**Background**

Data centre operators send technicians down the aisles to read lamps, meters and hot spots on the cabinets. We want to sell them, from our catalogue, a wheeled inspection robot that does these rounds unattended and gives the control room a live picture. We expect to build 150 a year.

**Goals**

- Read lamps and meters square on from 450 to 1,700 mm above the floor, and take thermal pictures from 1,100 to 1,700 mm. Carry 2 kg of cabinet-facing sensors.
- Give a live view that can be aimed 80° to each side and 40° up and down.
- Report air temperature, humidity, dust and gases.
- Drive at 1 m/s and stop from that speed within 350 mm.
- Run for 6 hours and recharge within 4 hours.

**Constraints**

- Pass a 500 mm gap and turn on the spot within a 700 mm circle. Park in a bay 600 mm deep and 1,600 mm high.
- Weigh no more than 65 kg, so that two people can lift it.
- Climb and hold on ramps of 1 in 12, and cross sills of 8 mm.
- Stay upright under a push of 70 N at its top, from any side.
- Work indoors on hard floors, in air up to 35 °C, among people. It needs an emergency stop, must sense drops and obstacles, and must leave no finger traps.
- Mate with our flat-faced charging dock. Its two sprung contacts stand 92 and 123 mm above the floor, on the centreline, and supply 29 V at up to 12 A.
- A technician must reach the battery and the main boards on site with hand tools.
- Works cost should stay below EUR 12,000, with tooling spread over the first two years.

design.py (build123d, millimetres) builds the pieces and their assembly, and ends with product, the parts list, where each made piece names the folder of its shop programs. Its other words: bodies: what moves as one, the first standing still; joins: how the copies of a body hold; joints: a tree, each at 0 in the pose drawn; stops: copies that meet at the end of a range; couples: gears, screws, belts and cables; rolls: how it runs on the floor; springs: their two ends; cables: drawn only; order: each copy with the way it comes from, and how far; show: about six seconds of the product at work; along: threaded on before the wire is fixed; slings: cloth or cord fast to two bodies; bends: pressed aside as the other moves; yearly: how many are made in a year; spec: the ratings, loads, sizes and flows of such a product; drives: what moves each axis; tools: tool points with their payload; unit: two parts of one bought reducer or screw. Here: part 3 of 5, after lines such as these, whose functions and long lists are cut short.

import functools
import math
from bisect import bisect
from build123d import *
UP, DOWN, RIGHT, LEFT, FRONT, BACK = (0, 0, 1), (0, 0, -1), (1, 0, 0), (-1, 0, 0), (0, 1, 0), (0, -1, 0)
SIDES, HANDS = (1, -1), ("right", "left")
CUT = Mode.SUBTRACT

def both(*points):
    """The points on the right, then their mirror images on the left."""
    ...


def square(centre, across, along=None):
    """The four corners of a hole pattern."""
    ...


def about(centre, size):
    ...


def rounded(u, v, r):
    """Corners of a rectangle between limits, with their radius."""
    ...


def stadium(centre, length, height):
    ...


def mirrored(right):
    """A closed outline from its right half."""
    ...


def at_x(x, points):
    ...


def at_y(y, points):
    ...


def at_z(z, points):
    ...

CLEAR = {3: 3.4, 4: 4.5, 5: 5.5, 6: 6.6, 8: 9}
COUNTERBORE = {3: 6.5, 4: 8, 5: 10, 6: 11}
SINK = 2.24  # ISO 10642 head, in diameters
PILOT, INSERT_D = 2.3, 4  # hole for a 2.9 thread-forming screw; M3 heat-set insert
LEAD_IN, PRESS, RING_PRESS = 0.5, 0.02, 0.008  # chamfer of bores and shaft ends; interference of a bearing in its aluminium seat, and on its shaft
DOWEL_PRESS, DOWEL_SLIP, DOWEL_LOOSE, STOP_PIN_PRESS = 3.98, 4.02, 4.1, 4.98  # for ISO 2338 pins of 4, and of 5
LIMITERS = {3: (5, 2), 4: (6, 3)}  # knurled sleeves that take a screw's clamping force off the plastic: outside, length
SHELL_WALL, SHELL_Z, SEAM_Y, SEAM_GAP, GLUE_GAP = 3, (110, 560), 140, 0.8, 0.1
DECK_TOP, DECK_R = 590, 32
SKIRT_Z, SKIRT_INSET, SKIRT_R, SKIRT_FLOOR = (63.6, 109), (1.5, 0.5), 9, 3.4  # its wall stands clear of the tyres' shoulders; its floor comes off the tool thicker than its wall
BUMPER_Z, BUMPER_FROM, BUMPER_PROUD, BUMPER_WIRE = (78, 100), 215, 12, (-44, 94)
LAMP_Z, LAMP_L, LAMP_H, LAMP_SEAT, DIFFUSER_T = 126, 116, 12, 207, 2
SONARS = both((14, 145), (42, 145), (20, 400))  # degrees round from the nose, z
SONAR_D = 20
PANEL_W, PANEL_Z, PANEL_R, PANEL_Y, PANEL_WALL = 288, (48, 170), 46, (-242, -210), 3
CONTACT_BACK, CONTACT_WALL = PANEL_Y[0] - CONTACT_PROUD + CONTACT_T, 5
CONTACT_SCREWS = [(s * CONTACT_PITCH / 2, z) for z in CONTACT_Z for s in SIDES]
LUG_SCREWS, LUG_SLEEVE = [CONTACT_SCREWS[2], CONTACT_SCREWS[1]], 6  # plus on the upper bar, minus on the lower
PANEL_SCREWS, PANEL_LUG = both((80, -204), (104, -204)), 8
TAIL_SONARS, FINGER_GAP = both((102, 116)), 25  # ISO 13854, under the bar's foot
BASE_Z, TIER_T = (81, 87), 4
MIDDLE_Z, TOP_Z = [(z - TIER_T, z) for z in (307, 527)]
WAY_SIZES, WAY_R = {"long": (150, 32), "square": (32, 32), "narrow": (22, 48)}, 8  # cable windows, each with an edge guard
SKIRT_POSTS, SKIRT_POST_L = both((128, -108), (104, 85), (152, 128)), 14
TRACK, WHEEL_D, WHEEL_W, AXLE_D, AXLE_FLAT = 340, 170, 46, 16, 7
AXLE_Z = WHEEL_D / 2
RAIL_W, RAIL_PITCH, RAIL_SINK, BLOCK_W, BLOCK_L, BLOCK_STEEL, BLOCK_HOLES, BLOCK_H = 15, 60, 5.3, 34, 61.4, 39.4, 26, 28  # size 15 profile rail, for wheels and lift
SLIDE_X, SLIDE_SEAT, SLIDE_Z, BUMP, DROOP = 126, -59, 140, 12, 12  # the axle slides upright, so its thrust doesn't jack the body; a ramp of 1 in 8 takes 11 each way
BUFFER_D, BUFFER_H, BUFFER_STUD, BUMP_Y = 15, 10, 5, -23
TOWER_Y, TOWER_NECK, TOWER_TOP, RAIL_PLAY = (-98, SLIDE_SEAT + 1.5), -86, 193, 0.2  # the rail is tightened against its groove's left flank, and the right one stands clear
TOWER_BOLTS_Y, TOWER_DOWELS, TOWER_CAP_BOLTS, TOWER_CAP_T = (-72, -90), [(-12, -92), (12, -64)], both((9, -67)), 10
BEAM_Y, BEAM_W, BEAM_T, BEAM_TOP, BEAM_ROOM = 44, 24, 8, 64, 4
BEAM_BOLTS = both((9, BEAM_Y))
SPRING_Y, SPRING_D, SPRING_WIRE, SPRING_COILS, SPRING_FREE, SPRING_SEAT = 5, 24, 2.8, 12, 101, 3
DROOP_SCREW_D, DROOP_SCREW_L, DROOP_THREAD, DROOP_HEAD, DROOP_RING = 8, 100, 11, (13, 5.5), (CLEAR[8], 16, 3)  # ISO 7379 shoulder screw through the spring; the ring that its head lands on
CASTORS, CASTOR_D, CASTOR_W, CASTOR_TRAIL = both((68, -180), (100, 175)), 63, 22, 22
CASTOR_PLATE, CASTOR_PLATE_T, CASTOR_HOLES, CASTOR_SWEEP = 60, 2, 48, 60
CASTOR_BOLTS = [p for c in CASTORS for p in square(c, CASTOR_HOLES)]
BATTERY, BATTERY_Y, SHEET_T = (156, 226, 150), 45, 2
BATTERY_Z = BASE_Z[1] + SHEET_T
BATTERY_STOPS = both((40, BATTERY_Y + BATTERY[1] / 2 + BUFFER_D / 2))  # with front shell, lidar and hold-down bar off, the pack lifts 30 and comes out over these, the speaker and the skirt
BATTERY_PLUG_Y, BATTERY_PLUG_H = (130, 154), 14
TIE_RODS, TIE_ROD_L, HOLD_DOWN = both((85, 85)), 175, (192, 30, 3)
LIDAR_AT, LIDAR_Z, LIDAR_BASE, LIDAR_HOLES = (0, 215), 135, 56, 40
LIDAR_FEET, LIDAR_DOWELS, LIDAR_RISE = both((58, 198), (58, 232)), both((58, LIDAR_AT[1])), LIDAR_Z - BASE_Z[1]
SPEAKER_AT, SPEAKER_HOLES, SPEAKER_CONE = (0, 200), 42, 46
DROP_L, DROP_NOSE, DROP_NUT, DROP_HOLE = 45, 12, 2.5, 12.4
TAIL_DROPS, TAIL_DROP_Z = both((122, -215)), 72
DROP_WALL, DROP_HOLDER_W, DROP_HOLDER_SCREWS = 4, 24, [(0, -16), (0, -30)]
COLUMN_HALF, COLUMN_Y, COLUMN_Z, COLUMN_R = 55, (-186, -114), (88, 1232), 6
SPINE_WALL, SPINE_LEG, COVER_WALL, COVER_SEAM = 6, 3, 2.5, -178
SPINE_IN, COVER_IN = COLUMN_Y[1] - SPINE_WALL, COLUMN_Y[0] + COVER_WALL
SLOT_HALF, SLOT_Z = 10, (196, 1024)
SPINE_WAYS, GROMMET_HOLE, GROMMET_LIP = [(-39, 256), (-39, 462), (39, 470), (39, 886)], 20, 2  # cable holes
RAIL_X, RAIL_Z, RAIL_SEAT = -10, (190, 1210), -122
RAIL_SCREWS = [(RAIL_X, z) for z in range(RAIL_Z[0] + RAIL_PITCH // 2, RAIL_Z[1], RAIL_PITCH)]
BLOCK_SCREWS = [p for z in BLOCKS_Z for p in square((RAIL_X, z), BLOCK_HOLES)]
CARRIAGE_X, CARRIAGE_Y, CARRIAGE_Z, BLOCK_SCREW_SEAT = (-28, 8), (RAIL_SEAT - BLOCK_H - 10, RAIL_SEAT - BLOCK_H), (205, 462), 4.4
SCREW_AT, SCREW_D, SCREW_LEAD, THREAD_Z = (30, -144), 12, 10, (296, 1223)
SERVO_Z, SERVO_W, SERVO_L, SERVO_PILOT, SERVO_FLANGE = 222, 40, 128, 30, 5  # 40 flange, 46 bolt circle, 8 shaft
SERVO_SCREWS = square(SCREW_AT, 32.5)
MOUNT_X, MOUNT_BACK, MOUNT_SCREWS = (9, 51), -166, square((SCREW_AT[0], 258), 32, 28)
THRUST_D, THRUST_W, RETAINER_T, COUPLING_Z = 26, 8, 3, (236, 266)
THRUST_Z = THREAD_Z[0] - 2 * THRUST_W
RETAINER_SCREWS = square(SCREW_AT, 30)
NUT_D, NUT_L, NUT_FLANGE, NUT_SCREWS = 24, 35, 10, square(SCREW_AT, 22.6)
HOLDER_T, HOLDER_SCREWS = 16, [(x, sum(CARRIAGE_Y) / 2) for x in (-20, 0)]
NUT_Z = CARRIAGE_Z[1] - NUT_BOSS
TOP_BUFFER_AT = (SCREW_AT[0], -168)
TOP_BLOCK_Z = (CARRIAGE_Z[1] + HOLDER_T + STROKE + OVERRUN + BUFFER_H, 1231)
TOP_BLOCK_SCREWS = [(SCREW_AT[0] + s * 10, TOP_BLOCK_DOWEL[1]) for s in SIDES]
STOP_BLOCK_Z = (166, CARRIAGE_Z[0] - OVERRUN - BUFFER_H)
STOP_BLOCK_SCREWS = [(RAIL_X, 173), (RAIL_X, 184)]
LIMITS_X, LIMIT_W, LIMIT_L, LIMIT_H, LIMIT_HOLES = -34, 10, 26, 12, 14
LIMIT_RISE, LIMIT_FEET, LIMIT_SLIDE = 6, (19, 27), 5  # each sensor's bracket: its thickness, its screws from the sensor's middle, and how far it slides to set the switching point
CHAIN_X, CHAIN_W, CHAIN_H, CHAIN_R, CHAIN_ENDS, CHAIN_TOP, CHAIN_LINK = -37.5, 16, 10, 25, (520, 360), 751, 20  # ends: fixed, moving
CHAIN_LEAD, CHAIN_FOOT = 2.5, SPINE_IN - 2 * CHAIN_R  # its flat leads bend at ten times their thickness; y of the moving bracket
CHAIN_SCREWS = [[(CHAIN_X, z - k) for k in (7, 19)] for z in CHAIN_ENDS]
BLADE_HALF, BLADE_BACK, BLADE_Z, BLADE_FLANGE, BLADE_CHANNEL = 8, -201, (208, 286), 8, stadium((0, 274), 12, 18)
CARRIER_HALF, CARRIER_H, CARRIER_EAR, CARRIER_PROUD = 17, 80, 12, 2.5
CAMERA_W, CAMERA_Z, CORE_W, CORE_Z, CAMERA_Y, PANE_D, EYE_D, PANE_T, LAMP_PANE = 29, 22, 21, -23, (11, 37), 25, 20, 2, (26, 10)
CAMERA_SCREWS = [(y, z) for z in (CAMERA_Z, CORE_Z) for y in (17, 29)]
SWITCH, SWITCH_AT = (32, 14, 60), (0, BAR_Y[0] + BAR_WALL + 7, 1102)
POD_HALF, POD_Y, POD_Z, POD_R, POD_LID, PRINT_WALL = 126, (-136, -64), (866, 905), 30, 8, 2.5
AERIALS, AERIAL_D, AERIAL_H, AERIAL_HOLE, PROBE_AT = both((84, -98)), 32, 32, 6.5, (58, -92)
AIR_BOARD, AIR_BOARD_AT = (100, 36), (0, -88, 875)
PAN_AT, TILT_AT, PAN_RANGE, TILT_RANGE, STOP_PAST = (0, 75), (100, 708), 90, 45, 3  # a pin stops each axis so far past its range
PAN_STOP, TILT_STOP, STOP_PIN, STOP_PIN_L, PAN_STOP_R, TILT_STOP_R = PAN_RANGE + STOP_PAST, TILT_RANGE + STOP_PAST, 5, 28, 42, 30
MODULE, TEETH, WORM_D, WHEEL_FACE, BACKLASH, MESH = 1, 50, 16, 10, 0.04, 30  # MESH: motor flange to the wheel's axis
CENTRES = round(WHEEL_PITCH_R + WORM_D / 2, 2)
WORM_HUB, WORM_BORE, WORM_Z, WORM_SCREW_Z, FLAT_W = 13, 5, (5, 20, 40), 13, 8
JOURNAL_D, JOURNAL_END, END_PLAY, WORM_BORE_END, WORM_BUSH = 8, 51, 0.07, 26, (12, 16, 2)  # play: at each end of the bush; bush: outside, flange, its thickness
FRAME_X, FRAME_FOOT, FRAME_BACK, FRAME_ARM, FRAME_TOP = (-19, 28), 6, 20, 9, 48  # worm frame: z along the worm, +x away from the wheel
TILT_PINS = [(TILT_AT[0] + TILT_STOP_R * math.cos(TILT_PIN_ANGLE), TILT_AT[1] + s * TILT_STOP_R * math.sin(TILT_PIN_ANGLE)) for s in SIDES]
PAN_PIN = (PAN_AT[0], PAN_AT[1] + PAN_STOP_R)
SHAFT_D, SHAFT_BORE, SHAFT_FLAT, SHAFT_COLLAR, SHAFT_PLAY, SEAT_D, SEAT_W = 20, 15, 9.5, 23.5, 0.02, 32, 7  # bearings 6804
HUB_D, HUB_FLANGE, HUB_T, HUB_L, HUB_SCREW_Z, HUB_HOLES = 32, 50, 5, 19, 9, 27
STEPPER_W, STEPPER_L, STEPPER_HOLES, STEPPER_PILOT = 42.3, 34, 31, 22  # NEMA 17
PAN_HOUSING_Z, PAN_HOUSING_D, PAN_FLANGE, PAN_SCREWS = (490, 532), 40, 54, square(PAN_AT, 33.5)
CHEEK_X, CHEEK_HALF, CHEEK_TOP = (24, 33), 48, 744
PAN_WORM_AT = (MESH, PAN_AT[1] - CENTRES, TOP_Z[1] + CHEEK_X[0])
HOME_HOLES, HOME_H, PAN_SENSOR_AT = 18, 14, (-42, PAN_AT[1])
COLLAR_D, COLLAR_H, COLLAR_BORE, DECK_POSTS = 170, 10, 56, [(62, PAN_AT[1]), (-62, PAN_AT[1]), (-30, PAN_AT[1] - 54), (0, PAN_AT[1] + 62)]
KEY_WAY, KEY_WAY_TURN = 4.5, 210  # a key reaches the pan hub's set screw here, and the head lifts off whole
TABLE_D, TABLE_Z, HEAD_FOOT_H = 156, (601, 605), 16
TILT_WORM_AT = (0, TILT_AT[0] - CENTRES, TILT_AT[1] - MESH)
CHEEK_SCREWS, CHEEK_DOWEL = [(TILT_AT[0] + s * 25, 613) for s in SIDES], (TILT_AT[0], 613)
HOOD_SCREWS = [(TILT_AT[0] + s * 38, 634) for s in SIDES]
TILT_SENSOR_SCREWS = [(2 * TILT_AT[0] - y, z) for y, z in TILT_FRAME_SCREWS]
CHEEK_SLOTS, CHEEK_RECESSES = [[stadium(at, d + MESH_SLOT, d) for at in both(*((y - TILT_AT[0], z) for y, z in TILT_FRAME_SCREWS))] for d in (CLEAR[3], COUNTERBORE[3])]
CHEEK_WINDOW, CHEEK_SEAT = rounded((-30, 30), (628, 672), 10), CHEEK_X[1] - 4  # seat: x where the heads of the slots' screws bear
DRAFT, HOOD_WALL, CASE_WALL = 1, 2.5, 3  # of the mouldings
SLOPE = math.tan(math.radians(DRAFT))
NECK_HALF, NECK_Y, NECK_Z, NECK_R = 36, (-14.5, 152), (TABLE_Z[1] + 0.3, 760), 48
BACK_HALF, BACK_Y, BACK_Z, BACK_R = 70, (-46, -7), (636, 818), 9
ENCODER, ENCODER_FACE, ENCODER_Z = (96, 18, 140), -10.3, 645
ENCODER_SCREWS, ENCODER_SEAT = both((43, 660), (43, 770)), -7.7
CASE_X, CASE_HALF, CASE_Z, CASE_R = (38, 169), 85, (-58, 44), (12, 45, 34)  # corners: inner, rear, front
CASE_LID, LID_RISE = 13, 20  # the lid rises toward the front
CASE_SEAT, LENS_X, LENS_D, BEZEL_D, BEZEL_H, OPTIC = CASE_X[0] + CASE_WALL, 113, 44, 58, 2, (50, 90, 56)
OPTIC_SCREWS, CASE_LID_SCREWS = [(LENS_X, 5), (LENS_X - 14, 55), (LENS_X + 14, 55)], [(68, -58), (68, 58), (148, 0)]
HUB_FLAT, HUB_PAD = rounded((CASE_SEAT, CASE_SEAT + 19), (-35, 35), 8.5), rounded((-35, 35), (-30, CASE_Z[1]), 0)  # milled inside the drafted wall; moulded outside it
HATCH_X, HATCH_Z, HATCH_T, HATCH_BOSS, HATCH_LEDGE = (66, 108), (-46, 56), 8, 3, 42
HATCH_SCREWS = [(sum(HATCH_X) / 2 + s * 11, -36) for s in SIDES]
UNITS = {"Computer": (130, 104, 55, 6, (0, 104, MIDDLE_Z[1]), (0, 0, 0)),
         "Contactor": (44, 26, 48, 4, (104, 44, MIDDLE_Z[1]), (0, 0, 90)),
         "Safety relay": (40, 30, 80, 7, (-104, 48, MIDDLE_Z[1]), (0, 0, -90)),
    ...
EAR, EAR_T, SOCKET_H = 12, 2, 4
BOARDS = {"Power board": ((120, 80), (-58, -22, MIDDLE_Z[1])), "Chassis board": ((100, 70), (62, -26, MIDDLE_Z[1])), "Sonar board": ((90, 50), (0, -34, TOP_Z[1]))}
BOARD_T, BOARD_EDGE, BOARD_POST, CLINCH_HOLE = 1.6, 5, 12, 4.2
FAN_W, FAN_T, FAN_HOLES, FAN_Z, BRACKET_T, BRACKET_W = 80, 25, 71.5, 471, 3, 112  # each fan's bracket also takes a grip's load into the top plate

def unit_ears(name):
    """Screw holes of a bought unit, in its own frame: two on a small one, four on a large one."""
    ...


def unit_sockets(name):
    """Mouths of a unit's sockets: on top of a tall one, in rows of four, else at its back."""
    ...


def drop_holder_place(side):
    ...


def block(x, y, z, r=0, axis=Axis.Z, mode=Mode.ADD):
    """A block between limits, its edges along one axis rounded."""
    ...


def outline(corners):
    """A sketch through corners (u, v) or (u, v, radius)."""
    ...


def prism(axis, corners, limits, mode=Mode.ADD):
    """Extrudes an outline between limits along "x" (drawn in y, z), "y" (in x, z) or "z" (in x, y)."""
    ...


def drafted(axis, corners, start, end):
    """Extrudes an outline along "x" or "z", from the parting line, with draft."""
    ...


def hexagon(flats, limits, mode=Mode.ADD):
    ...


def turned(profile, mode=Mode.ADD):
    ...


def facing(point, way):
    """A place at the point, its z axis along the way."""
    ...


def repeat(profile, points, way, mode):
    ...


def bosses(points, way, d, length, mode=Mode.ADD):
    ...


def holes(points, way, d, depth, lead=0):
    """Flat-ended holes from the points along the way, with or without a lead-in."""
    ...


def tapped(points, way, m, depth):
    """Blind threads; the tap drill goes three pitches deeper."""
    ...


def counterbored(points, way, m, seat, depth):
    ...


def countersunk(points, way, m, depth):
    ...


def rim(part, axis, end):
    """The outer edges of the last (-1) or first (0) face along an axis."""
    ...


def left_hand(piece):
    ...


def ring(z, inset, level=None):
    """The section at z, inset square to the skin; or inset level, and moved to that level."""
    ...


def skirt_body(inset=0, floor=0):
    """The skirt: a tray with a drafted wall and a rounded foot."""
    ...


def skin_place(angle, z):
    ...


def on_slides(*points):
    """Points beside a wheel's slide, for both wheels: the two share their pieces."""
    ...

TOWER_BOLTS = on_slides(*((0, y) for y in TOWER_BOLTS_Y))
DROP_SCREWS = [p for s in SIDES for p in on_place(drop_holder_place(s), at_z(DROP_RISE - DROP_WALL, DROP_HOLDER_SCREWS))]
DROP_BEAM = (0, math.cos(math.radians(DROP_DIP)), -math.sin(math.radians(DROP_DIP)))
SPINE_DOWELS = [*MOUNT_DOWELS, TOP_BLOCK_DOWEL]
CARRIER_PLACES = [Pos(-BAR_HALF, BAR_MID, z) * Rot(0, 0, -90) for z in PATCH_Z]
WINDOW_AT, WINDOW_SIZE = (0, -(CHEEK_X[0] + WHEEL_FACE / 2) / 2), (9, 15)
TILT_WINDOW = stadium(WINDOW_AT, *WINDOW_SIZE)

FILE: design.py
def make_pan_collar():
    """Clamps the deck to its four posts and hides their screws. The head's stop pin runs in its groove."""
    r, (inner, outer), groove = COLLAR_D / 2, about(PAN_STOP_R, 12), about(PAN_STOP_R, STOP_PIN + 1)
    reach = PAN_STOP + math.degrees(math.asin(STOP_PIN / 2 / PAN_STOP_R))
    with BuildPart() as collar:
        turned([(COLLAR_BORE / 2, 0), (COLLAR_BORE / 2 + 3, 0), (COLLAR_BORE / 2 + 3, COLLAR_H - 3), (r - 6, COLLAR_H - 3), (r - 3, 0), (r, 0), (r - 1, COLLAR_H, 5), (COLLAR_BORE / 2, COLLAR_H)])
        turned([(inner, 0), (outer, 0), (outer, COLLAR_H - 1), (inner, COLLAR_H - 1)])
        revolve(Plane.XZ.rotated((0, 0, 90 - reach)) * outline(rounded(groove, (2, COLLAR_H), 0)), Axis.Z, 2 * reach, mode=CUT)
        posts = [(x - PAN_AT[0], y - PAN_AT[1]) for x, y in DECK_POSTS]
        bosses(at_z(0, posts), UP, 14, COLLAR_H - 1)
        counterbored(at_z(COLLAR_H, posts), DOWN, 4, 5, COLLAR_H)
        add(Solid.make_box(r + 1, KEY_WAY, KEY_WAY, Plane((0, -KEY_WAY / 2, 0))).moved(Rot(0, 0, KEY_WAY_TURN)), mode=CUT)
    return collar.part


def make_turntable():
    thick = TABLE_Z[1] - TABLE_Z[0]
    with BuildPart() as table:
        bosses([(0, 0, 0)], UP, TABLE_D, thick)
        holes([(0, 0, 0)], UP, 16, thick)
        holes([(0, PAN_STOP_R, 0)], UP, STOP_PIN + 0.5, thick)
        holes(at_z(0, square((0, 0), HUB_HOLES)), UP, CLEAR[4], thick)
    return table.part


def make_head_foot():
    low, high = TABLE_Z[1], TABLE_Z[1] + HEAD_FOOT_H
    with BuildPart() as foot:
        block(about(0, 2 * CHEEK_X[0]), (TILT_AT[0] - CHEEK_HALF, TILT_AT[0] + 34), (low, high), r=2)
        holes([(*PAN_AT, high)], DOWN, 16, HEAD_FOOT_H, LEAD_IN)
        holes([(*PAN_PIN, high)], DOWN, STOP_PIN_PRESS, HEAD_FOOT_H)
        counterbored(at_z(high, square(PAN_AT, HUB_HOLES)), DOWN, 4, 5, HEAD_FOOT_H)
        for s in SIDES:
            tapped(at_x(s * CHEEK_X[0], CHEEK_SCREWS), (-s, 0, 0), 4, 8.5)
            holes(at_x(s * CHEEK_X[0], [CHEEK_DOWEL]), (-s, 0, 0), DOWEL_PRESS, 8)
    return foot.part


def make_tilt_cheek():
    """One piece serves both sides, so its holes stand either side of the tilt axis"""
    (inside, outside), (y, z) = CHEEK_X, TILT_AT
    thick = outside - inside
    local = lambda points: [(v - y, w) for v, w in points]
    with BuildPart() as cheek:
        prism("x", mirrored([(CHEEK_HALF, TABLE_Z[1]), (CHEEK_HALF, CHEEK_TOP, 34)]), CHEEK_X)
        prism("x", CHEEK_WINDOW, CHEEK_X, CUT)
        holes([(inside, 0, z)], RIGHT, SEAT_D - PRESS, SEAT_W, LEAD_IN)
        holes([(inside, 0, z)], RIGHT, SEAT_D - 3, thick)
        countersunk(at_x(outside, local(CHEEK_SCREWS)), LEFT, 4, thick)
        for slot, recess in zip(CHEEK_SLOTS, CHEEK_RECESSES):
            prism("x", slot, CHEEK_X, CUT)
            prism("x", recess, (CHEEK_SEAT, outside), CUT)
        holes(at_x(outside, local([CHEEK_DOWEL])), LEFT, DOWEL_SLIP, thick)
        holes(at_x(outside, local(HOOD_SCREWS)), LEFT, 3, thick)
        holes([(outside, y - v, w) for v, w in TILT_PINS], LEFT, STOP_PIN_PRESS, thick)
    return cheek.part


def hood_neck(inset):
    (rear, front), (low, high) = NECK_Y, NECK_Z
    with BuildPart() as neck:
        drafted("x", [(rear + inset, low - inset), (front - inset, low - inset), (front - inset, high - inset, NECK_R - inset), (rear + inset, high - inset)], 0, NECK_HALF - inset)
        fillet([e for e in rim(neck, Axis.X, -1) if e.center().Z > low + 2 and e.center().Y > 0], 4 - inset)
    return neck.part


def hood_back(inset):
    with BuildPart() as back:
        drafted("x", rounded((BACK_Y[0] + inset, BACK_Y[1] - inset), (BACK_Z[0] + inset, BACK_Z[1] - inset), 0), 0, BACK_HALF - inset)
        fillet(rim(back, Axis.X, -1).sort_by(SortBy.LENGTH)[-2:], BACK_R - inset)
        fillet([e for e in rim(back, Axis.Z, -1) if e.center().X > 1], 4 - inset)
    return back.part


@functools.cache
def hood_room():
    with BuildPart() as room:
        add([hood_neck(HOOD_WALL), hood_back(HOOD_WALL)])
        bosses(at_x(CHEEK_X[1], HOOD_SCREWS), RIGHT, 12, 1, CUT)
    return room.part


@functools.cache
def hood_moulding():
    """Half of the head's central post: a neck over the tilt drive, and a flat back that holds the video encoder. The seam is on the centreline"""
    with BuildPart() as hood:
        add([hood_neck(0), hood_back(0)])
        add(hood_room(), mode=CUT)
        holes(at_x(NECK_HALF, HOOD_SCREWS), LEFT, LIMITERS[3][0], NECK_HALF - CHEEK_X[1])
        holes(at_x(NECK_HALF, HOOD_SCREWS), LEFT, COUNTERBORE[3], NECK_HALF - CHEEK_X[1] - LIMITERS[3][1])
        holes([(NECK_HALF, *TILT_AT)], LEFT, HUB_FLANGE, HOOD_WALL)  # the heads of a case's screws turn in it
    return hood.part


def drill_hood(half, side):
    with BuildPart() as hood:
        add(half)
        holes([(x, BACK_Y[1], z) for x, z in ENCODER_SCREWS if x * side > 0], BACK, CLEAR[3], 2 * HOOD_WALL)
    return hood.part


def make_head_hood_right():
    return drill_hood(hood_moulding(), 1)


def make_head_hood_left():
    return drill_hood(left_hand(hood_moulding()), -1)


def case_plan(inset):
    """A camera case at its rim; the origin is on the tilt axis."""
    (x0, x1), y, (inner, rear, front) = (CASE_X[0] + inset, CASE_X[1] - inset), CASE_HALF - inset, (v - inset for v in CASE_R)
    return [(x0, -y, inner), (x1, -y, rear), (x1, y, front), (x0, y, inner)]


def case_tub(inset):
    with BuildPart() as tub:
        drafted("z", case_plan(inset), CASE_Z[1], CASE_Z[0] + inset)
        fillet(rim(tub, Axis.Z, 0), 9 - inset)
    return tub.part


def towers(points, top, r):
    """Cones from under the case's floor up to a level."""
    high = top - CASE_Z[0]
    repeat([(0, 0), (r + 2 * SLOPE * high, 0), (r, high), (0, high)], at_z(CASE_Z[0], points), UP, CUT)


CASE_TOWERS = [(OPTIC_SCREWS, -OPTIC[2] / 2), (CASE_LID_SCREWS, CASE_Z[1])]


@functools.cache
def case_room():
    with BuildPart() as room:
        add(case_tub(CASE_WALL))
        for points, top in CASE_TOWERS:
            towers(points, top, 4 + HOOD_WALL)
    return room.part


@functools.cache
def case_moulding():
    seat = -CASE_HALF - HATCH_BOSS
    with BuildPart() as case:
        add(case_tub(0))
        prism("x", HUB_PAD, (CASE_X[0], CASE_SEAT))
        bosses([(LENS_X, CASE_HALF + BEZEL_H, 0)], BACK, BEZEL_D, 2 * CASE_WALL)  # window
        bosses(at_y(seat, HATCH_SCREWS), FRONT, 7, HATCH_BOSS + 2)
        add(case_room(), mode=CUT)
        for points, top in CASE_TOWERS:
            towers(points, top - CASE_WALL, 4)
            holes(at_z(top, points), DOWN, CLEAR[3], CASE_WALL)
        holes([(CASE_X[0], 0, 0)], RIGHT, SHAFT_D + 0.6, 2 * CASE_WALL, 1)
        holes(at_x(CASE_X[0], square((0, 0), HUB_HOLES)), RIGHT, LIMITERS[4][0], 2 * CASE_WALL)
        holes([(LENS_X, CASE_HALF + BEZEL_H, 0)], BACK, LENS_D + 8, BEZEL_H + 1)
        holes([(LENS_X, CASE_HALF, 0)], BACK, LENS_D, 2 * CASE_WALL)
        holes([(CASE_SEAT + HUB_SCREW_Z, CASE_HALF, 0)], BACK, 6, 2 * CASE_WALL)  # for the key of the hub's set screw
        block((HATCH_X[0] + 4, HATCH_X[1] - 4), (-CASE_HALF, 2 * CASE_WALL - CASE_HALF), (-26, 24), r=4, axis=Axis.Y, mode=CUT)
        holes(at_y(seat, HATCH_SCREWS), FRONT, PILOT, HATCH_BOSS + 2 * CASE_WALL)
    return case.part


@functools.cache
def make_camera_case_right():
    with BuildPart() as case:
        add(case_moulding())
        prism("z", HUB_FLAT, (-HUB_FLANGE / 2 - 1, CASE_Z[1]), CUT)
    return case.part


def make_camera_case_left():
    return left_hand(make_camera_case_right())


def lid_body(inset):
    low, high = CASE_Z[1], CASE_Z[1] + CASE_LID - inset
    with BuildPart() as lid:
        prism("z", case_plan(inset), (low, high + LID_RISE))
        split(bisect_by=Plane((0, 0, high + LID_RISE / 2), z_dir=(0, -LID_RISE, 2 * CASE_HALF)), keep=Keep.BOTTOM)
        fillet(rim(lid, Axis.Z, -1), 11 - inset)
    return lid.part


@functools.cache
def make_case_lid_right():
    low = CASE_Z[1]
    with BuildPart() as lid:
        add(lid_body(0))
        add(lid_body(PRINT_WALL), mode=CUT)
        for x, y in CASE_LID_SCREWS:
            bosses([(x, y, low)], UP, 8, CASE_LID + LID_RISE * (y + CASE_HALF) / (2 * CASE_HALF) - 1.5)
        holes(at_z(low, CASE_LID_SCREWS), UP, PILOT, 11)
    return lid.part


def make_case_lid_left():
    return left_hand(make_case_lid_right())


def make_hatch():
    """The grey cover on the back of each camera case; the plugs are reached behind it."""
    half, screws, (low, high) = (HATCH_X[1] - HATCH_X[0]) / 2, [(x - sum(HATCH_X) / 2, z) for x, z in HATCH_SCREWS], HATCH_Z
    with BuildPart() as hatch:
        block((-half, half), (-HATCH_T, 2), HATCH_Z, r=4, axis=Axis.Y)
        fillet(rim(hatch, Axis.Y, 0), 2)
        prism("x", [(-0.2, high), (-0.2, CASE_Z[1]), (SLOPE * (CASE_Z[1] - low) - 0.2, low), (2, low), (2, high)], (-half, half), CUT)  # follows the case's draft
        prism("x", [(-HATCH_T, HATCH_LEDGE - 2), (-HATCH_T / 2, HATCH_LEDGE), (-HATCH_T / 2, high), (-HATCH_T, high)], (-half, half), CUT)
        block((3 - half, half - 3), (PRINT_WALL - HATCH_T, 2), (-28, 26), r=3, axis=Axis.Y, mode=CUT)
        holes(at_y(-HATCH_BOSS, screws), FRONT, 8, HATCH_T)
        counterbored(at_y(-HATCH_T, screws), FRONT, 3, 2.5, HATCH_T)
    return hatch.part


# ---------------------------------------------------------------- bare circuit boards


def bare_board(size):
    with BuildPart() as board:
        block(about(0, size[0]), about(0, size[1]), (0, BOARD_T), r=2)
        holes(at_z(0, square((0, 0), size[0] - 2 * BOARD_EDGE, size[1] - 2 * BOARD_EDGE)), UP, 3.2, BOARD_T)
    return board.part


def make_power_board():
    return bare_board(BOARDS["Power board"][0])


def make_chassis_board():
    return bare_board(BOARDS["Chassis board"][0])


def make_sonar_board():
    return bare_board(BOARDS["Sonar board"][0])


def make_air_board():
    return bare_board(AIR_BOARD)


def make_lamp_board():
    with BuildPart() as board:
        prism("z", stadium((0, 0), LAMP_L, LAMP_H), (0, BOARD_T))
    return board.part


# ---------------------------------------------------------------- bought parts, drawn to their outside sizes


def revolved(profile):
    with BuildPart() as part:
        turned(profile)
    return part.part


def sleeve(bore, d, low, high):
    return [(bore / 2, low), (d / 2, low), (d / 2, high), (bore / 2, high)]


def make_nut(d, flats, high):
    with BuildPart() as nut:
        hexagon(flats, (0, high))
        holes([(0, 0, 0)], UP, d, high)
    return nut.part


def fastener_sizes(name):
    """Standard, diameter and length from a name such as "ISO4762 M4x12"."""
    standard, size = name.split()
    return standard, *(float(v) for v in size.lstrip("M").split("x"))


@functools.cache
def make_fastener(name):
    standard, d, length = fastener_sizes(name)
    r = d / 2
    shank = [(r, 0), (r, 0.4 - length), (r - 0.4, -length), (0, -length)]
    cap = {3: 5.5, 4: 7, 5: 8.5, 6: 10, 8: 13}.get(d, 5.5) / 2
    profile, top = {"ISO4762": ([(0, d), (cap - 0.3, d), (cap, d - 0.3), (cap, 0), *shank], d),
                    "ISO7380": ([(0, 0.55 * d), (0.4 * d, 0.55 * d), (0.86 * d, 0.22 * d), (0.95 * d, 0.08 * d), (0.95 * d, 0), *shank], 0.55 * d),
                    "ISO10642": ([(0, 0), (SINK * r, 0), (r, r - SINK * r), *shank[1:]], 0),
                    "ISO4026": ([(0, 0), *shank], 0),
                    "ROD": ([(0, 0), *shank], None),
                    "ISO2338": ([(0, 0), (r - 0.3, 0), (r, 0.3), (r, length - 0.3), (r - 0.3, length), (0, length)], None),
                    "TAPPING": ([(0, 2.4), (1.8, 2.4), (2.75, 1.3), (2.75, 0), (r, 0), (r, 2.3 - length), (0.3, -length), (0, -length)], 2.4),
                    "INSERT": (sleeve(d, d + 1, -length, 0), None),
                    "STANDOFF": (sleeve(d, CLINCH_HOLE, 0, length), None)}[standard]
    with BuildPart() as fastener:
        turned(profile)
        if top is not None:
            hexagon(0.5 * d if standard == "ISO4026" else 0.65 * d, (top - 0.4 * d, top), CUT)
    return fastener.part


def make_hexagon_post(length):
    with BuildPart() as post:
        hexagon(7, (0, length))
        bosses([(0, 0, 0)], DOWN, 4, 8)
        holes([(0, 0, length)], DOWN, 4, 10)
    return post.part


BEARINGS = {"6804": (20, 23.8, 32, 7), "608": (8, 12.5, 22, 7), "7000": (10, 15.1, 26, 8)}  # bore, inner ring, outside, width


def make_inner_ring(size):
    bore, ring_d, _, width = BEARINGS[size]
    bore -= RING_PRESS
    return revolved([(bore / 2 + 0.3, 0), (ring_d / 2, 0), (ring_d / 2, width), (bore / 2 + 0.3, width), (bore / 2, width - 0.3), (bore / 2, 0.3)])


def make_outer_ring(size):
    _, ring_d, d, width = BEARINGS[size]
    return revolved([(ring_d / 2 + 0.2, 0), (d / 2 - 0.3, 0), (d / 2, 0.3), (d / 2, width - 0.3), (d / 2 - 0.3, width), (ring_d / 2 + 0.2, width)])


def make_circlip(groove, d, thick):
    with BuildPart() as clip:
        turned(sleeve(groove, d, 0, thick))
        block((-1, 1), (0, d), (0, thick), mode=CUT)
    return clip.part


HUB_RIM, HUB_SHOULDER, AXLE_L = 140, SLIDE_X + BLOCK_W / 2 - TRACK / 2, 29


def make_hub_stator():
    """Axle, wound stator and brake; z runs outward from the tyre's middle."""
    end = HUB_SHOULDER - AXLE_L
    with BuildPart() as stator:
        turned([(0, end), (AXLE_D / 2, end), (AXLE_D / 2, HUB_SHOULDER), (12, HUB_SHOULDER), (12, -14), (38, -14), (38, -3), (40, -3), (40, -13), (61, -13), (61, 13), (40, 13), (40, 3),
                (16, 3), (16, 14), (10, 14), (10, 19), (0, 19)])
        block((-AXLE_D, AXLE_D), (-AXLE_D, -AXLE_FLAT), (end, HUB_SHOULDER), mode=CUT)
        block((-4, 4), (-34, -8), (HUB_SHOULDER + 1, HUB_SHOULDER + 3.5), r=2)  # the brake's release lever, which a hand reaches under the skirt
        holes([(0, 0, end)], UP, 8, 30)
    return stator.part


def make_hub_rotor():
    r, w = HUB_RIM / 2, WHEEL_W / 2 - 1
    return revolved([(12.05, -w), (r, -w), (r, w), (24, w), (22, w + 1), (0, w + 1), (0, 19.2), (10.05, 19.2), (10.05, 14.1), (20, 14.1), (20, w - 4), (62, w - 4), (62, 4 - w), (20, 4 - w),
                     (20, -14.1), (12.05, -14.1)])


def make_tyre():
    r, w = WHEEL_D / 2, WHEEL_W / 2
    grooves = [p for z in (-6, 6) for p in ((r, z - 1), (r - 2, z - 1), (r - 2, z + 1), (r, z + 1))]
    return revolved([(HUB_RIM / 2, -w), (r, -w, 12), *grooves, (r, w, 12), (HUB_RIM / 2, w)])


CASTOR_AXLE = CASTOR_D / 2 - BASE_Z[0]


def make_castor_plate():
    with BuildPart() as plate:
        block(about(0, CASTOR_PLATE), about(0, CASTOR_PLATE), (-CASTOR_PLATE_T, 0), r=5)
        holes(at_z(0, square((0, 0), CASTOR_HOLES)), DOWN, 6.4, CASTOR_PLATE_T)
        turned([(0, -1), (16, -1), (18, -6.6), (4, -6.6), (4, -13.2), (6, -13.2), (5, -15), (0, -15)])  # upper race and king pin
    return plate.part


def make_castor_fork():
    half = CASTOR_W / 2 + 1.5
    with BuildPart() as fork:
        prism("x", [(20, -10.5), (20, -17), (8 - CASTOR_TRAIL, CASTOR_AXLE - 8, 6), (-8 - CASTOR_TRAIL, CASTOR_AXLE - 8, 6), (-20, -10.5)], about(0, 2 * half + 5))
        block((-half, half), (-60, 60), (-90, -13), mode=CUT)
        turned([(0, -6.8), (18, -6.8), (20, -10.5), (20, -11), (0, -11)])
        holes([(0, 0, 0)], DOWN, 8.2, 14)
        bosses([(-half - 5, -CASTOR_TRAIL, CASTOR_AXLE)], RIGHT, 6, 2 * half + 10)
        for s in SIDES:
            bosses([(s * (half + 2.5), -CASTOR_TRAIL, CASTOR_AXLE)], (s, 0, 0), 10, 3)
    return fork.part


def make_castor_wheel():
    r, w = CASTOR_D / 2, CASTOR_W / 2
    return revolved([(3.1, -w - 1.3), (8, -w - 1.3), (8, -5), (21, -5), (22, -w), (r, -w, 4), (r, w, 4), (22, w), (21, 5), (8, 5), (8, w + 1.3), (3.1, w + 1.3)])


def flanged(bore, d, flange, thick, length):
    """A bush; its flange stands on z = 0."""
    return revolved([(bore / 2, thick), (flange / 2, thick), (flange / 2, 0), (d / 2, 0), (d / 2, thick + 0.4 - length), (d / 2 - 0.4, thick - length), (bore / 2, thick - length)])


def make_worm_bush():
    d, flange, thick = WORM_BUSH
    return flanged(JOURNAL_D + 0.01, d + 1.5 * PRESS, flange, thick, FRAME_TOP - WORM_Z[2])


def make_e_clip():
    with BuildPart() as clip:
        turned(sleeve(6, 12, 0, 0.7))
        block((-2.6, 2.6), (0, 6), (0, 0.7), mode=CUT)
    return clip.part


def make_buffer():
    return revolved([(0, -BUFFER_STUD), (2, -BUFFER_STUD), (2, 0), (BUFFER_D / 2, 0), (BUFFER_D / 2 - 2, BUFFER_H, 2), (0, BUFFER_H)])


def make_droop_screw():
    """Its shoulder stands on z = 0."""
    r, (head, high), top = DROOP_SCREW_D / 2, DROOP_HEAD, DROOP_SCREW_L
    with BuildPart() as screw:
        turned([(0, -DROOP_THREAD), (2.4, -DROOP_THREAD), (3, 0.6 - DROOP_THREAD), (3, -2.6), (2.3, -2.6), (2.3, 0), (r, 0), (r, top), (head / 2, top), (head / 2, top + high - 0.5),
                (head / 2 - 0.5, top + high), (0, top + high)])
        hexagon(4, (top + high - 3.3, top + high), CUT)
    return screw.part


def make_droop_ring():
    bore, d, thick = DROOP_RING
    return revolved(sleeve(bore, d, -thick, 0))


def rail_section(play):
    """The rail stands on y = 0 and points to -y."""
    w, n = RAIL_W / 2 + play, 5.5 + play
    return mirrored([(w, 0), (w, -6.8), (n, -8.7), (n, -10.2), (w, -12), (w, -14.2 - play), (w - 0.8, -RAIL_W - play)])


def make_rail(limits, screws):
    with BuildPart() as rail:
        prism("z", rail_section(0), limits)
        holes([(0, -RAIL_W, z) for z in screws], FRONT, 7.5, RAIL_SINK)
        holes([(0, -RAIL_W, z) for z in screws], FRONT, CLEAR[4], RAIL_W)
    return rail.part


def make_guide_block():
    with BuildPart() as guide:
        block(about(0, BLOCK_W), (-BLOCK_H, -4.3), about(0, BLOCK_STEEL))
        block(about(0, BLOCK_W - 1), (1.2 - BLOCK_H, -4.3), about(0, BLOCK_L))
        prism("z", rail_section(0.1), about(0, BLOCK_L), CUT)
        holes(at_y(-BLOCK_H, square((0, 0), BLOCK_HOLES)), FRONT, 4, 5)
        bosses([(11, -12, BLOCK_L / 2)], UP, 4, 6)  # grease nipple
    return guide.part


SCREW_END, LOCKNUT_H = COUPLING_Z[1] - 11, 8


def make_ball_screw():
    (low, high), r, top = THREAD_Z, SCREW_D / 2, THREAD_Z[1] + BEARINGS["608"][3]
    return revolved([(0, SCREW_END), (4, SCREW_END), (4, THRUST_Z - 10), (5, THRUST_Z - 10), (5, low), (r, low), (r, high), (4, high), (4, top), (3.8, top), (3.8, top + 0.9), (4, top + 0.9),
                     (4, top + 3), (0, top + 3)])


def make_ball_nut():
    """The flange's upper face is z = 0."""
    with BuildPart() as nut:
        bosses([(0, 0, 0)], DOWN, 40, NUT_FLANGE)
        block((-30, 30), about(0, 30), (-NUT_FLANGE, 0), mode=Mode.INTERSECT)  # a flat faces the cables on the spine
        bosses([(0, 0, 0)], UP, NUT_D - 0.02, NUT_L - NUT_FLANGE)
        bosses([(-5, 14, -NUT_FLANGE / 2)], FRONT, 5, 6)  # grease nipple
        holes([(0, 0, -NUT_FLANGE)], UP, SCREW_D + 0.1, NUT_L)
        holes([(x - SCREW_AT[0], y - SCREW_AT[1], 0) for x, y in NUT_SCREWS], DOWN, CLEAR[4], NUT_FLANGE)
    return nut.part


def make_locknut():
    with BuildPart() as nut:
        block(about(0, 14), about(0, 14), (-LOCKNUT_H, -2), r=2)
        bosses([(0, 0, 0)], DOWN, 14, 2)
        holes([(0, 0, 0)], DOWN, 10, LOCKNUT_H)
    return nut.part


def make_coupling():
    length = COUPLING_Z[1] - COUPLING_Z[0]
    with BuildPart() as coupling:
        turned([(4, 0), (10, 0), (10, 11), (8.5, 11), (8.5, length - 11), (10, length - 11), (10, length), (4, length)])
        holes([(6.5, -10, z) for z in (5, length - 5)], FRONT, 4, 7)
    return coupling.part


def make_servo():
    with BuildPart() as servo:
        block(about(0, SERVO_W), about(0, SERVO_W), (-SERVO_L, 0), r=1.5)
        corners = [(x - SCREW_AT[0], y - SCREW_AT[1]) for x, y in SERVO_SCREWS]
        for x, y in corners:
            block(about(x * 1.1, 12), about(y * 1.1, 12), (-SERVO_L, -SERVO_FLANGE), r=3, mode=CUT)
        holes(at_z(0, corners), DOWN, CLEAR[4], SERVO_FLANGE)
        bosses([(0, 0, 0)], UP, SERVO_PILOT - 0.02, 2.5)
        holes([(0, 0, 2.5)], DOWN, 8.1, 23)
        block((-10, 8), (SERVO_W / 2, SERVO_W / 2 + 3), (-39, -21))  # power, brake and encoder socket
    return servo.part


def make_servo_shaft():
    return revolved([(0, -20), (4, -20), (4, 25), (0, 25)])


def make_stepper():
    with BuildPart() as stepper:
        half, c = STEPPER_W / 2, 4
        prism("z", mirrored([(half - c, -half), (half, c - half), (half, half - c), (half - c, half)]), (-STEPPER_L, 0))
        bosses([(0, 0, 0)], UP, STEPPER_PILOT, 2)
        holes(at_z(0, square((0, 0), STEPPER_HOLES)), DOWN, 3, 4.5)
        holes([(0, 0, 2)], DOWN, 5.1, 22.2)
        block((half, half + 6), (-5, 5), (2 - STEPPER_L, 7 - STEPPER_L))  # socket for a four-pin wafer plug
    return stepper.part


def make_stepper_shaft():
    with BuildPart() as shaft:
        turned([(0, -20), (2.49, -20), (2.49, 24), (0, 24)])
        block((-3, 3), (-3, -2), (6, 24), mode=CUT)
    return shaft.part


def make_drag_chain():
    """A standing loop, fixed to the spine at one end and to the carriage at the other."""
    (fixed, moving), front, back = CHAIN_ENDS, SPINE_IN, CHAIN_FOOT - CHAIN_H
    r = (front - back) / 2

    def loop(wall):
        outer, inner = r - wall, r - CHAIN_H + wall
        return [(front - wall, fixed), (front - wall, CHAIN_TOP + outer, outer), (back + wall, CHAIN_TOP + outer, outer), (back + wall, moving),
                (back + CHAIN_H - wall, moving), (back + CHAIN_H - wall, CHAIN_TOP + inner, inner), (front - CHAIN_H + wall, CHAIN_TOP + inner, inner), (front - CHAIN_H + wall, fixed)]

    with BuildPart() as chain:
        prism("x", loop(0), about(CHAIN_X, CHAIN_W))
        prism("x", loop(1.5), about(CHAIN_X, CHAIN_W - 4), CUT)
        gaps = [Solid.make_box(CHAIN_W - 4, CHAIN_H, CHAIN_LINK - 8, Plane((CHAIN_X - CHAIN_W / 2 + 2, y, z)))
                for y, start in ((front - CHAIN_H, fixed), (back, moving)) for z in range(start + 8, CHAIN_TOP - CHAIN_LINK, CHAIN_LINK)]
        add(gaps, mode=CUT)  # the gaps between the links' cross bars
        for y, z, screws in ((front, fixed, CHAIN_SCREWS[0]), (CHAIN_FOOT, moving, CHAIN_SCREWS[1])):
            block(about(CHAIN_X, CHAIN_W - 2), (y - 2, y), (z - 25, z + 4))
            holes(at_y(y, screws), BACK, CLEAR[3], 2)
    return chain.part


BRUSH_T = 4


def make_brush():
    with BuildPart() as brush:
        block((SLOT_HALF + 0.5, SLOT_HALF + 5), about(0, BRUSH_T), SLOT_Z)
        block((0.3, SLOT_HALF + 0.5), about(0, 1), SLOT_Z)
        block((0, BLADE_HALF + 0.2), about(0, 2), (SLOT_Z[0], BLADE_Z[1] + 6), mode=CUT)
    return brush.part


def make_limit_sensor():
    with BuildPart() as sensor:
        block(about(0, LIMIT_W), (-LIMIT_H, 0), about(0, LIMIT_L), r=1, axis=Axis.Y)
        holes([(0, 0, s * LIMIT_HOLES / 2) for s in SIDES], BACK, CLEAR[3], LIMIT_H)
    return sensor.part


def make_home_sensor():
    with BuildPart() as sensor:
        block((-13, 13), (-5, 5), (0, HOME_H), r=1)
        holes(both((HOME_HOLES / 2, 0, 0)), UP, 3, 6)
    return sensor.part


def make_battery():
    w, d, h = BATTERY
    with BuildPart() as battery:
        block(about(0, w), about(0, d), (0, h), r=8)
        fillet(rim(battery, Axis.Z, 0), 3)
        block((-30, 30), [y - BATTERY_Y for y in BATTERY_PLUG_Y], (h, h + BATTERY_PLUG_H), r=2)  # keyed power and signal sockets
        bosses([(-50, sum(BATTERY_PLUG_Y) / 2 - BATTERY_Y, h)], UP, 20, 12)  # isolator
        for y in (-60, 0):
            block(about(0, w - 30), about(y, 24), (h - 2, h), r=6, mode=CUT)
    return battery.part


def make_lidar():
    with BuildPart() as lidar:
        block(about(0, LIDAR_BASE), about(0, LIDAR_BASE), (0, 46), r=4)
        turned([(0, 46), (27, 46), (27, 54), (24, 86, 4), (0, 86)])
        holes(at_z(0, square((0, 0), LIDAR_HOLES)), UP, 3, 6)
    return lidar.part


def make_speaker():
    with BuildPart() as speaker:
        block(about(0, 52), about(0, 52), (0, 1.5), r=5)
        turned([(0, 1.5), (23, 1.5), (14, 14), (18, 14), (18, 28), (0, 28)])
        turned([(0, 0), (21, 0), (7, 10), (0, 8)], CUT)
        holes(at_z(0, square((0, 0), SPEAKER_HOLES)), UP, CLEAR[3], 1.5)
    return speaker.part


def make_drop_sensor():
    return revolved([(0, 0), (6, 0), (6, DROP_L), (0, DROP_L)])

def make_sonar():
    r, barb = SONAR_D / 2 + 0.2, -SHELL_WALL - 0.6  # the sleeve is squeezed in its hole, between a lip and a barb
    return revolved([(0, 0.5), (8, 0.5), (8, 1), (r + 1.3, 1), (r + 1.3, 0), (r, 0), (r, barb), (r + 0.5, barb), (r - 0.5, -12), (8, -12), (8, -20), (0, -20)])


def make_bumper():
    """A switching rubber edge, bent round the skirt's nose."""
    low, high = BUMPER_Z
    profile = [(1, low), (0.7, low + 1.5), (0.2, low + 4), (0, low + 8), (0, high - 8), (0.2, high - 4), (0.7, high - 1.5), (1, high)]
    with BuildPart() as bumper:
        block((-200, 200), (BUMPER_FROM, 400), (low + 0.5, high - 0.5))
        add(Solid.make_loft([ring(SHELL_Z[0], SKIRT_INSET[1] - BUMPER_PROUD + 6 * k, z) for k, z in profile], ruled=True), mode=Mode.INTERSECT)
        add(skirt_body(-GLUE_GAP), mode=CUT)
    return bumper.part


def make_stop_body():
    return revolved([(0, -38), (11, -38), (11, 0), (14.5, 0), (14.5, 4), (6.05, 4), (6.05, -11), (0, -11)])


def make_stop_head():
    return revolved([(0, -5), (6, -5), (6, 9), (17, 9), (17, 21, 7), (0, 22)])


def make_power_button():
    return revolved([(0, -30), (9.5, -30), (9.5, 0), (11, 0), (10, 2.5), (7.5, 2.5), (7.5, 2), (7, 2), (7, 3.5, 1), (0, 3.5)])


def make_aerial():
    return revolved([(0, -9), (3.175, -9), (3.175, 0), (AERIAL_D / 2, 0), (AERIAL_D / 2 - 1, AERIAL_H, 4), (0, AERIAL_H)])


def make_probe():
    return revolved([(0, -9), (3.175, -9), (3.175, 0), (5.5, 0), (5.5, 14, 4), (0, 14)])


def make_air_sensor():
    with BuildPart() as sensor:
        block((-20, 20), (-18, 18), (0, 14), r=2)
        holes([(0, 4, 14)], DOWN, 20, 1.5)
    return sensor.part


def make_bar_sensor(width, lens):
    """A square camera body in its carrier's frame; its socket is in its back, so it goes into the bar with its lead on."""
    with BuildPart() as camera:
        block(about(0, width), CAMERA_Y, about(0, width), r=1.5, axis=Axis.Y)
        bosses([(0, 0, 0)], FRONT, lens, CAMERA_Y[0])
        holes([(width / 2, y, 0) for y, _ in CAMERA_SCREWS[:2]], LEFT, 3, 5)
    return camera.part


def make_bar_switch():
    w, d, h = SWITCH
    with BuildPart() as switch:
        block(about(0, w), (0, d), (0, h), r=1, axis=Axis.Y)
    return switch.part


def make_fill_lamp():
    with BuildPart() as lamp:
        block((-14, 14), (0, 9), (-6, 6), r=1, axis=Axis.Y)
    return lamp.part


def make_lamp_pane():
    with BuildPart() as pane:
        block(about(0, LAMP_PANE[0]), (0, PANE_T), about(0, LAMP_PANE[1]), r=1, axis=Axis.Y)
    return pane.part


def make_disc(d):
    return revolved([(0, 0), (d / 2, 0), (d / 2, 2), (0, 2)])


OPTIC_THREADS = [(x - LENS_X, y, -OPTIC[2] / 2) for x, y in OPTIC_SCREWS]


def make_optic():
    """The zoom camera or the floodlight in a camera case; the origin is on its axis, level with the tilt axis."""
    w, length, h = OPTIC
    with BuildPart() as optic:
        block(about(0, w), (72 - length, 72), about(0, h), r=4, axis=Axis.Y)
        bosses([(0, 72, 0)], FRONT, LENS_D - 2, 7)
        holes(OPTIC_THREADS, UP, 3, 6)
    return optic.part


def make_encoder():
    with BuildPart() as encoder:
        block(about(0, ENCODER[0]), (-ENCODER[1], 0), (ENCODER_Z, ENCODER_Z + ENCODER[2]), r=2)
        holes(at_y(0, ENCODER_SCREWS), BACK, 3, 7)
    return encoder.part


def make_fan():
    with BuildPart() as fan:
        block(about(0, FAN_W), about(0, FAN_W), (0, FAN_T), r=5)
        holes([(0, 0, 0)], UP, FAN_W - 4, FAN_T)
        holes(at_z(0, square((0, 0), FAN_HOLES)), UP, 4.3, FAN_T)
        bosses([(0, 0, 2)], UP, 35, FAN_T - 2)
        block(about(0, FAN_W - 2), (-1.5, 1.5), (FAN_T - 3, FAN_T))
        block((-1.5, 1.5), about(0, FAN_W - 2), (FAN_T - 3, FAN_T))
        with Locations((0, 0, 11)), PolarLocations(26, 7):
            Box(20, 20, 1, rotation=(40, 0, 0))
    return fan.part


def make_edge_guard(size):
    """A rubber channel round a window in a tier."""
    ring = lambda grow: rounded(*(about(0, v + 2 * grow) for v in WAY_SIZES[size]), WAY_R + grow)
    with BuildPart() as guard:
        prism("z", ring(2), (-1, TIER_T + 1))
        prism("z", ring(3), (0, TIER_T), CUT)
        prism("z", ring(0), (0, TIER_T))
        prism("z", ring(-1), (-1, TIER_T + 1), CUT)
    return guard.part


def make_grommet(hole, blind=False):
    bore, r, lip, low = hole / 2 - 2.5, hole / 2, hole / 2 + GROMMET_LIP, -SPINE_WALL - 1.5
    outside = [(lip, 1.5), (lip, 0), (r, 0), (r, -SPINE_WALL), (lip, -SPINE_WALL), (lip, low)]
    return revolved([(0, 0), (0, 1.5), *outside, (bore, low), (bore, 0)] if blind else [(bore, 1.5, 3), *outside, (bore, low, 3)])


def make_limiter(m):
    d, length = LIMITERS[m]
    return revolved(sleeve(m + 0.3, d, 0, length))


def make_chain_spacer():
    return revolved(sleeve(3.2, 6, 0, CARRIAGE_Y[0] - CHAIN_FOOT))


def make_lug_sleeve():
    return revolved(sleeve(4.3, LUG_SLEEVE, -CONTACT_WALL, 0))


def make_liner():
    """Its collar lies between the pan shaft's end and the turntable. The head's leads end in wafer plugs of 12 by 5 at most, which pass its bore one after the other."""
    r, low, seat = SHAFT_BORE / 2 - 0.02, PAN_HOUSING_Z[0] - 7, TABLE_Z[0] - 1
    return revolved([(r - 0.5, low), (r, low), (r, seat), (r + 2, seat), (r + 2, TABLE_Z[0]), (r, TABLE_Z[0]), (r, TABLE_Z[1] + 8), (r - 0.5, TABLE_Z[1] + 8)])


def make_window_liner():
    """A piece of soft tube, pressed oval in the tilt shaft's cable window."""
    limits = (-SHAFT_COLLAR / 2, 1 - SHAFT_BORE / 2)
    with BuildPart() as liner:
        prism("x", TILT_WINDOW, limits)
        prism("x", stadium(WINDOW_AT, *(v - 2 for v in WINDOW_SIZE)), limits, CUT)
    return liner.part


def make_ring_lug():
    with BuildPart() as lug:
        prism("z", stadium((7, 0), 22, 8), (0, 0.8))
        bosses([(10, 0, 2.6)], RIGHT, 5, 10)
        holes([(0, 0, 0)], UP, 4.3, 0.8)
    return lug.part


def make_unit(name):
    """A cased unit with mounting ears, cooling ribs and keyed sockets."""
    w, d, h, count = UNITS[name][:4]
    with BuildPart() as unit:
        block(about(0, w), about(0, d), (0, h), r=2)
        for y in {y for _, y in unit_ears(name)}:
            block(about(0, w + 2 * EAR), about(y, EAR), (0, EAR_T), r=3)
        block(about(0, w - 4), about(0, d - 4), (0, 2), mode=CUT)
        holes(at_z(0, unit_ears(name)), UP, CLEAR[4], EAR_T)
        if d > 60:
            add([Solid.make_box(4, d, 5, Plane((x - 2, -d / 2, h - 5))) for x in range(8 - w // 2, w // 2 - 4, 8)], mode=CUT)
        for x, y, z in unit_sockets(name):
            block(about(x, min(w / len({p[0] for p in unit_sockets(name)}) - 1, 14)), *((about(y, 11), (h, z)) if h > d else ((y, -d / 2), about(z, 11))))
    return unit.part


# ---------------------------------------------------------------- where the repeated pieces and the fasteners stand

TURNED_ROUND = [Rot(0, 0, 0), Rot(0, 0, 180)]  # right, left
HUB_PLACES = [turn * facing((TRACK / 2, 0, AXLE_Z), RIGHT) for turn in TURNED_ROUND]
CASTOR_AXLES = [(x, y - CASTOR_TRAIL, CASTOR_D / 2) for x, y in CASTORS]
WHEEL_RAIL_PLACES = [Pos(*at, 0) * TURNED_ROUND[1] for at in on_slides((0, SLIDE_SEAT))]
SPRING_PLACES = on_slides((0, SPRING_Y))
LIMIT_SEAT = SPINE_IN - LIMIT_RISE
BUFFER_PLACES = [*(facing(p, DOWN) for p in at_z(TOWER_TOP, on_slides((0, BUMP_Y)))),
                 facing((RAIL_X, sum(CARRIAGE_Y) / 2, STOP_BLOCK_Z[1]), UP), facing((*TOP_BUFFER_AT, TOP_BLOCK_Z[0]), DOWN), *at_z(BASE_Z[1], BATTERY_STOPS)]
WORM_PLACES = [Plane(PAN_WORM_AT, x_dir=BACK, z_dir=LEFT).location, Plane(TILT_WORM_AT, x_dir=BACK, z_dir=UP).location]
GEAR_PLACES = [Pos(*PAN_AT, PAN_WORM_AT[2]), Plane((0, *TILT_AT), x_dir=UP, z_dir=RIGHT).location]
FLAG_PLACES = [place * turn * Pos(0, 0, -WHEEL_FACE / 2 - SHEET_T) for place, turn in zip(GEAR_PLACES, TURNED_ROUND)]
HUB_SEATS = [Plane((*PAN_AT, TABLE_Z[0]), x_dir=LEFT, z_dir=DOWN).location, *(Plane((s * CASE_SEAT, *TILT_AT), x_dir=(0, 0, s), z_dir=(s, 0, 0)).location for s in SIDES)]
SHAFT_BEARINGS = [Pos(*PAN_AT, PAN_HOUSING_Z[0]), Pos(*PAN_AT, PAN_HOUSING_Z[1] - SEAT_W), *(facing((s * CHEEK_X[0], *TILT_AT), (s, 0, 0)) for s in SIDES)]
THRUST_PLACES = [Pos(*SCREW_AT, THRUST_Z + k * THRUST_W) for k in (0, 1)]
HOME_PLACES = [Pos(*PAN_SENSOR_AT, TOP_Z[1]) * Rot(0, 0, 90), facing((-CHEEK_X[0], TILT_AT[0] + CENTRES, TILT_SENSOR_SCREWS[0][1]), RIGHT)]
FRONT_DROP_PLACES = [drop_holder_place(s) * facing(Vector(DROP_BEAM) * DROP_NOSE, tuple(-v for v in DROP_BEAM)) for s in SIDES]
DROP_PLACES = [*FRONT_DROP_PLACES, *(Pos(*at, TAIL_DROP_Z) for at in TAIL_DROPS)]
DROP_SEATS = 2 * [(DROP_NOSE - DROP_WALL, DROP_NOSE)] + 2 * [[z - TAIL_DROP_Z for z in BASE_Z]]  # the faces that each sensor's two nuts bear on
SONAR_PLACES = [*(skin_place(*at) for at in SONARS), *(facing(p, BACK) for p in at_y(PANEL_Y[0], TAIL_SONARS))]
LAMP_PLACES = [facing((s * LAMP_SEAT, 0, LAMP_Z), (s, 0, 0)) for s in SIDES]
CONTACT_SEAT = CONTACT_BACK + CONTACT_WALL
LUG_PLACES = [Plane((x, CONTACT_SEAT, z), x_dir=(math.copysign(1, x), 0, 0.6), z_dir=FRONT).location for x, z in LUG_SCREWS]
DECK_UNDER, POD_TOP, CASE_AT = DECK_TOP - SHELL_WALL, POD_Z[1] + POD_LID, Vector(0, *TILT_AT)
HOLD_DOWN_Z = BATTERY_Z + BATTERY[2]


def on_case(side, points):
    return [tuple(CASE_AT + Vector(side * x, y, z)) for x, y, z in points]


def on_carrier(k, z):
    """The place of a window in a camera carrier's face."""
    return CARRIER_PLACES[k] * facing((0, -CARRIER_PROUD, z), FRONT)


def set_screw(size, body, place, radius, z):
    top = place * Pos(0, -radius, z)
    return size, body, tuple((top.position - (place * Pos(0, 0, z)).position).normalized()), [tuple(top.position)]


# Screws and plain nuts that bear on metal get medium thread locker; those that touch plastic, which it would crack, have a dry nylon patch. Worms, ball screw and rails are greased.
FIXINGS = {  # what is fastened: size, body, the way the head faces, where it bears
    "castors": ("ISO4762 M6x8", "frame", DOWN, at_z(BASE_Z[0] - CASTOR_PLATE_T, CASTOR_BOLTS)),
    "tower dowels": ("ISO2338 4x12", "frame", UP, at_z(BASE_Z[0], on_slides(*TOWER_DOWELS))),
    "lidar dowels": ("ISO2338 4x12", "frame", UP, at_z(BASE_Z[0], LIDAR_DOWELS)),
    "spine dowels": ("ISO2338 4x12", "frame", BACK, at_y(COLUMN_Y[1], SPINE_DOWELS)),
    "towers": ("ISO4762 M6x16", "frame", DOWN, at_z(BASE_Z[0], TOWER_BOLTS)),
    "beam": ("ISO4762 M6x20", "axle", DOWN, at_z(BEAM_TOP - BEAM_T, on_slides(*BEAM_BOLTS))),
    "drop holders": ("ISO4762 M4x8", "frame", DOWN, DROP_SCREWS),
    "speaker": ("ISO4762 M3x6", "frame", UP, at_z(BASE_Z[1] + 1.5, square(SPEAKER_AT, SPEAKER_HOLES))),
    "lidar": ("ISO4762 M3x6", "frame", DOWN, at_z(LIDAR_Z - SHEET_T, square(LIDAR_AT, LIDAR_HOLES))),
    "lidar bracket": ("ISO4762 M4x6", "frame", UP, at_z(BASE_Z[1] + SHEET_T, LIDAR_FEET)),
    "tie rods": (f"ROD M6x{TIE_ROD_L}", "frame", UP, at_z(BASE_Z[0] - 1 + TIE_ROD_L, TIE_RODS)),
    "tail panel": ("ISO4762 M4x12", "frame", UP, at_z(BASE_Z[1] + PANEL_LUG, PANEL_SCREWS)),
    "charging bars": ("ISO4762 M4x10", "frame", FRONT, [(x, CONTACT_SEAT + 0.8 * ((x, z) in LUG_SCREWS), z) for x, z in CONTACT_SCREWS]),
    "skirt": ("ISO7380 M4x10", "frame", DOWN, at_z(SKIRT_Z[0], SKIRT_POSTS)),
    "rail under the blocks": ("ISO4762 M4x16", "frame", BACK, at_y(RAIL_SEAT - RAIL_W + RAIL_SINK, RAIL_SCREWS[:5])),
    "rail outer": ("ISO4762 M4x16", "frame", BACK, at_y(RAIL_SEAT - RAIL_W + RAIL_SINK, RAIL_SCREWS[5:])),
    "guide blocks": ("ISO4762 M4x10", "carriage", BACK, at_y(CARRIAGE_Y[0] + BLOCK_SCREW_SEAT, BLOCK_SCREWS)),
    "nut holder": ("ISO4762 M5x20", "carriage", UP, at_z(CARRIAGE_Z[1] + HOLDER_T - 5.4, HOLDER_SCREWS)),
    "ball nut": ("ISO4762 M4x20", "carriage", DOWN, at_z(NUT_Z - NUT_FLANGE, NUT_SCREWS)),
    "servo": ("ISO4762 M4x12", "frame", DOWN, at_z(SERVO_Z - SERVO_FLANGE, SERVO_SCREWS)),
    "retainer": ("ISO4762 M3x8", "frame", UP, at_z(THREAD_Z[0] + RETAINER_T, RETAINER_SCREWS)),
    "motor mount": ("ISO7380 M4x12", "frame", FRONT, at_y(COLUMN_Y[1], MOUNT_SCREWS)),
    "top block": ("ISO7380 M4x12", "frame", FRONT, at_y(COLUMN_Y[1], TOP_BLOCK_SCREWS)),
    "stop block": ("ISO7380 M4x16", "frame", FRONT, at_y(COLUMN_Y[1], STOP_BLOCK_SCREWS)),
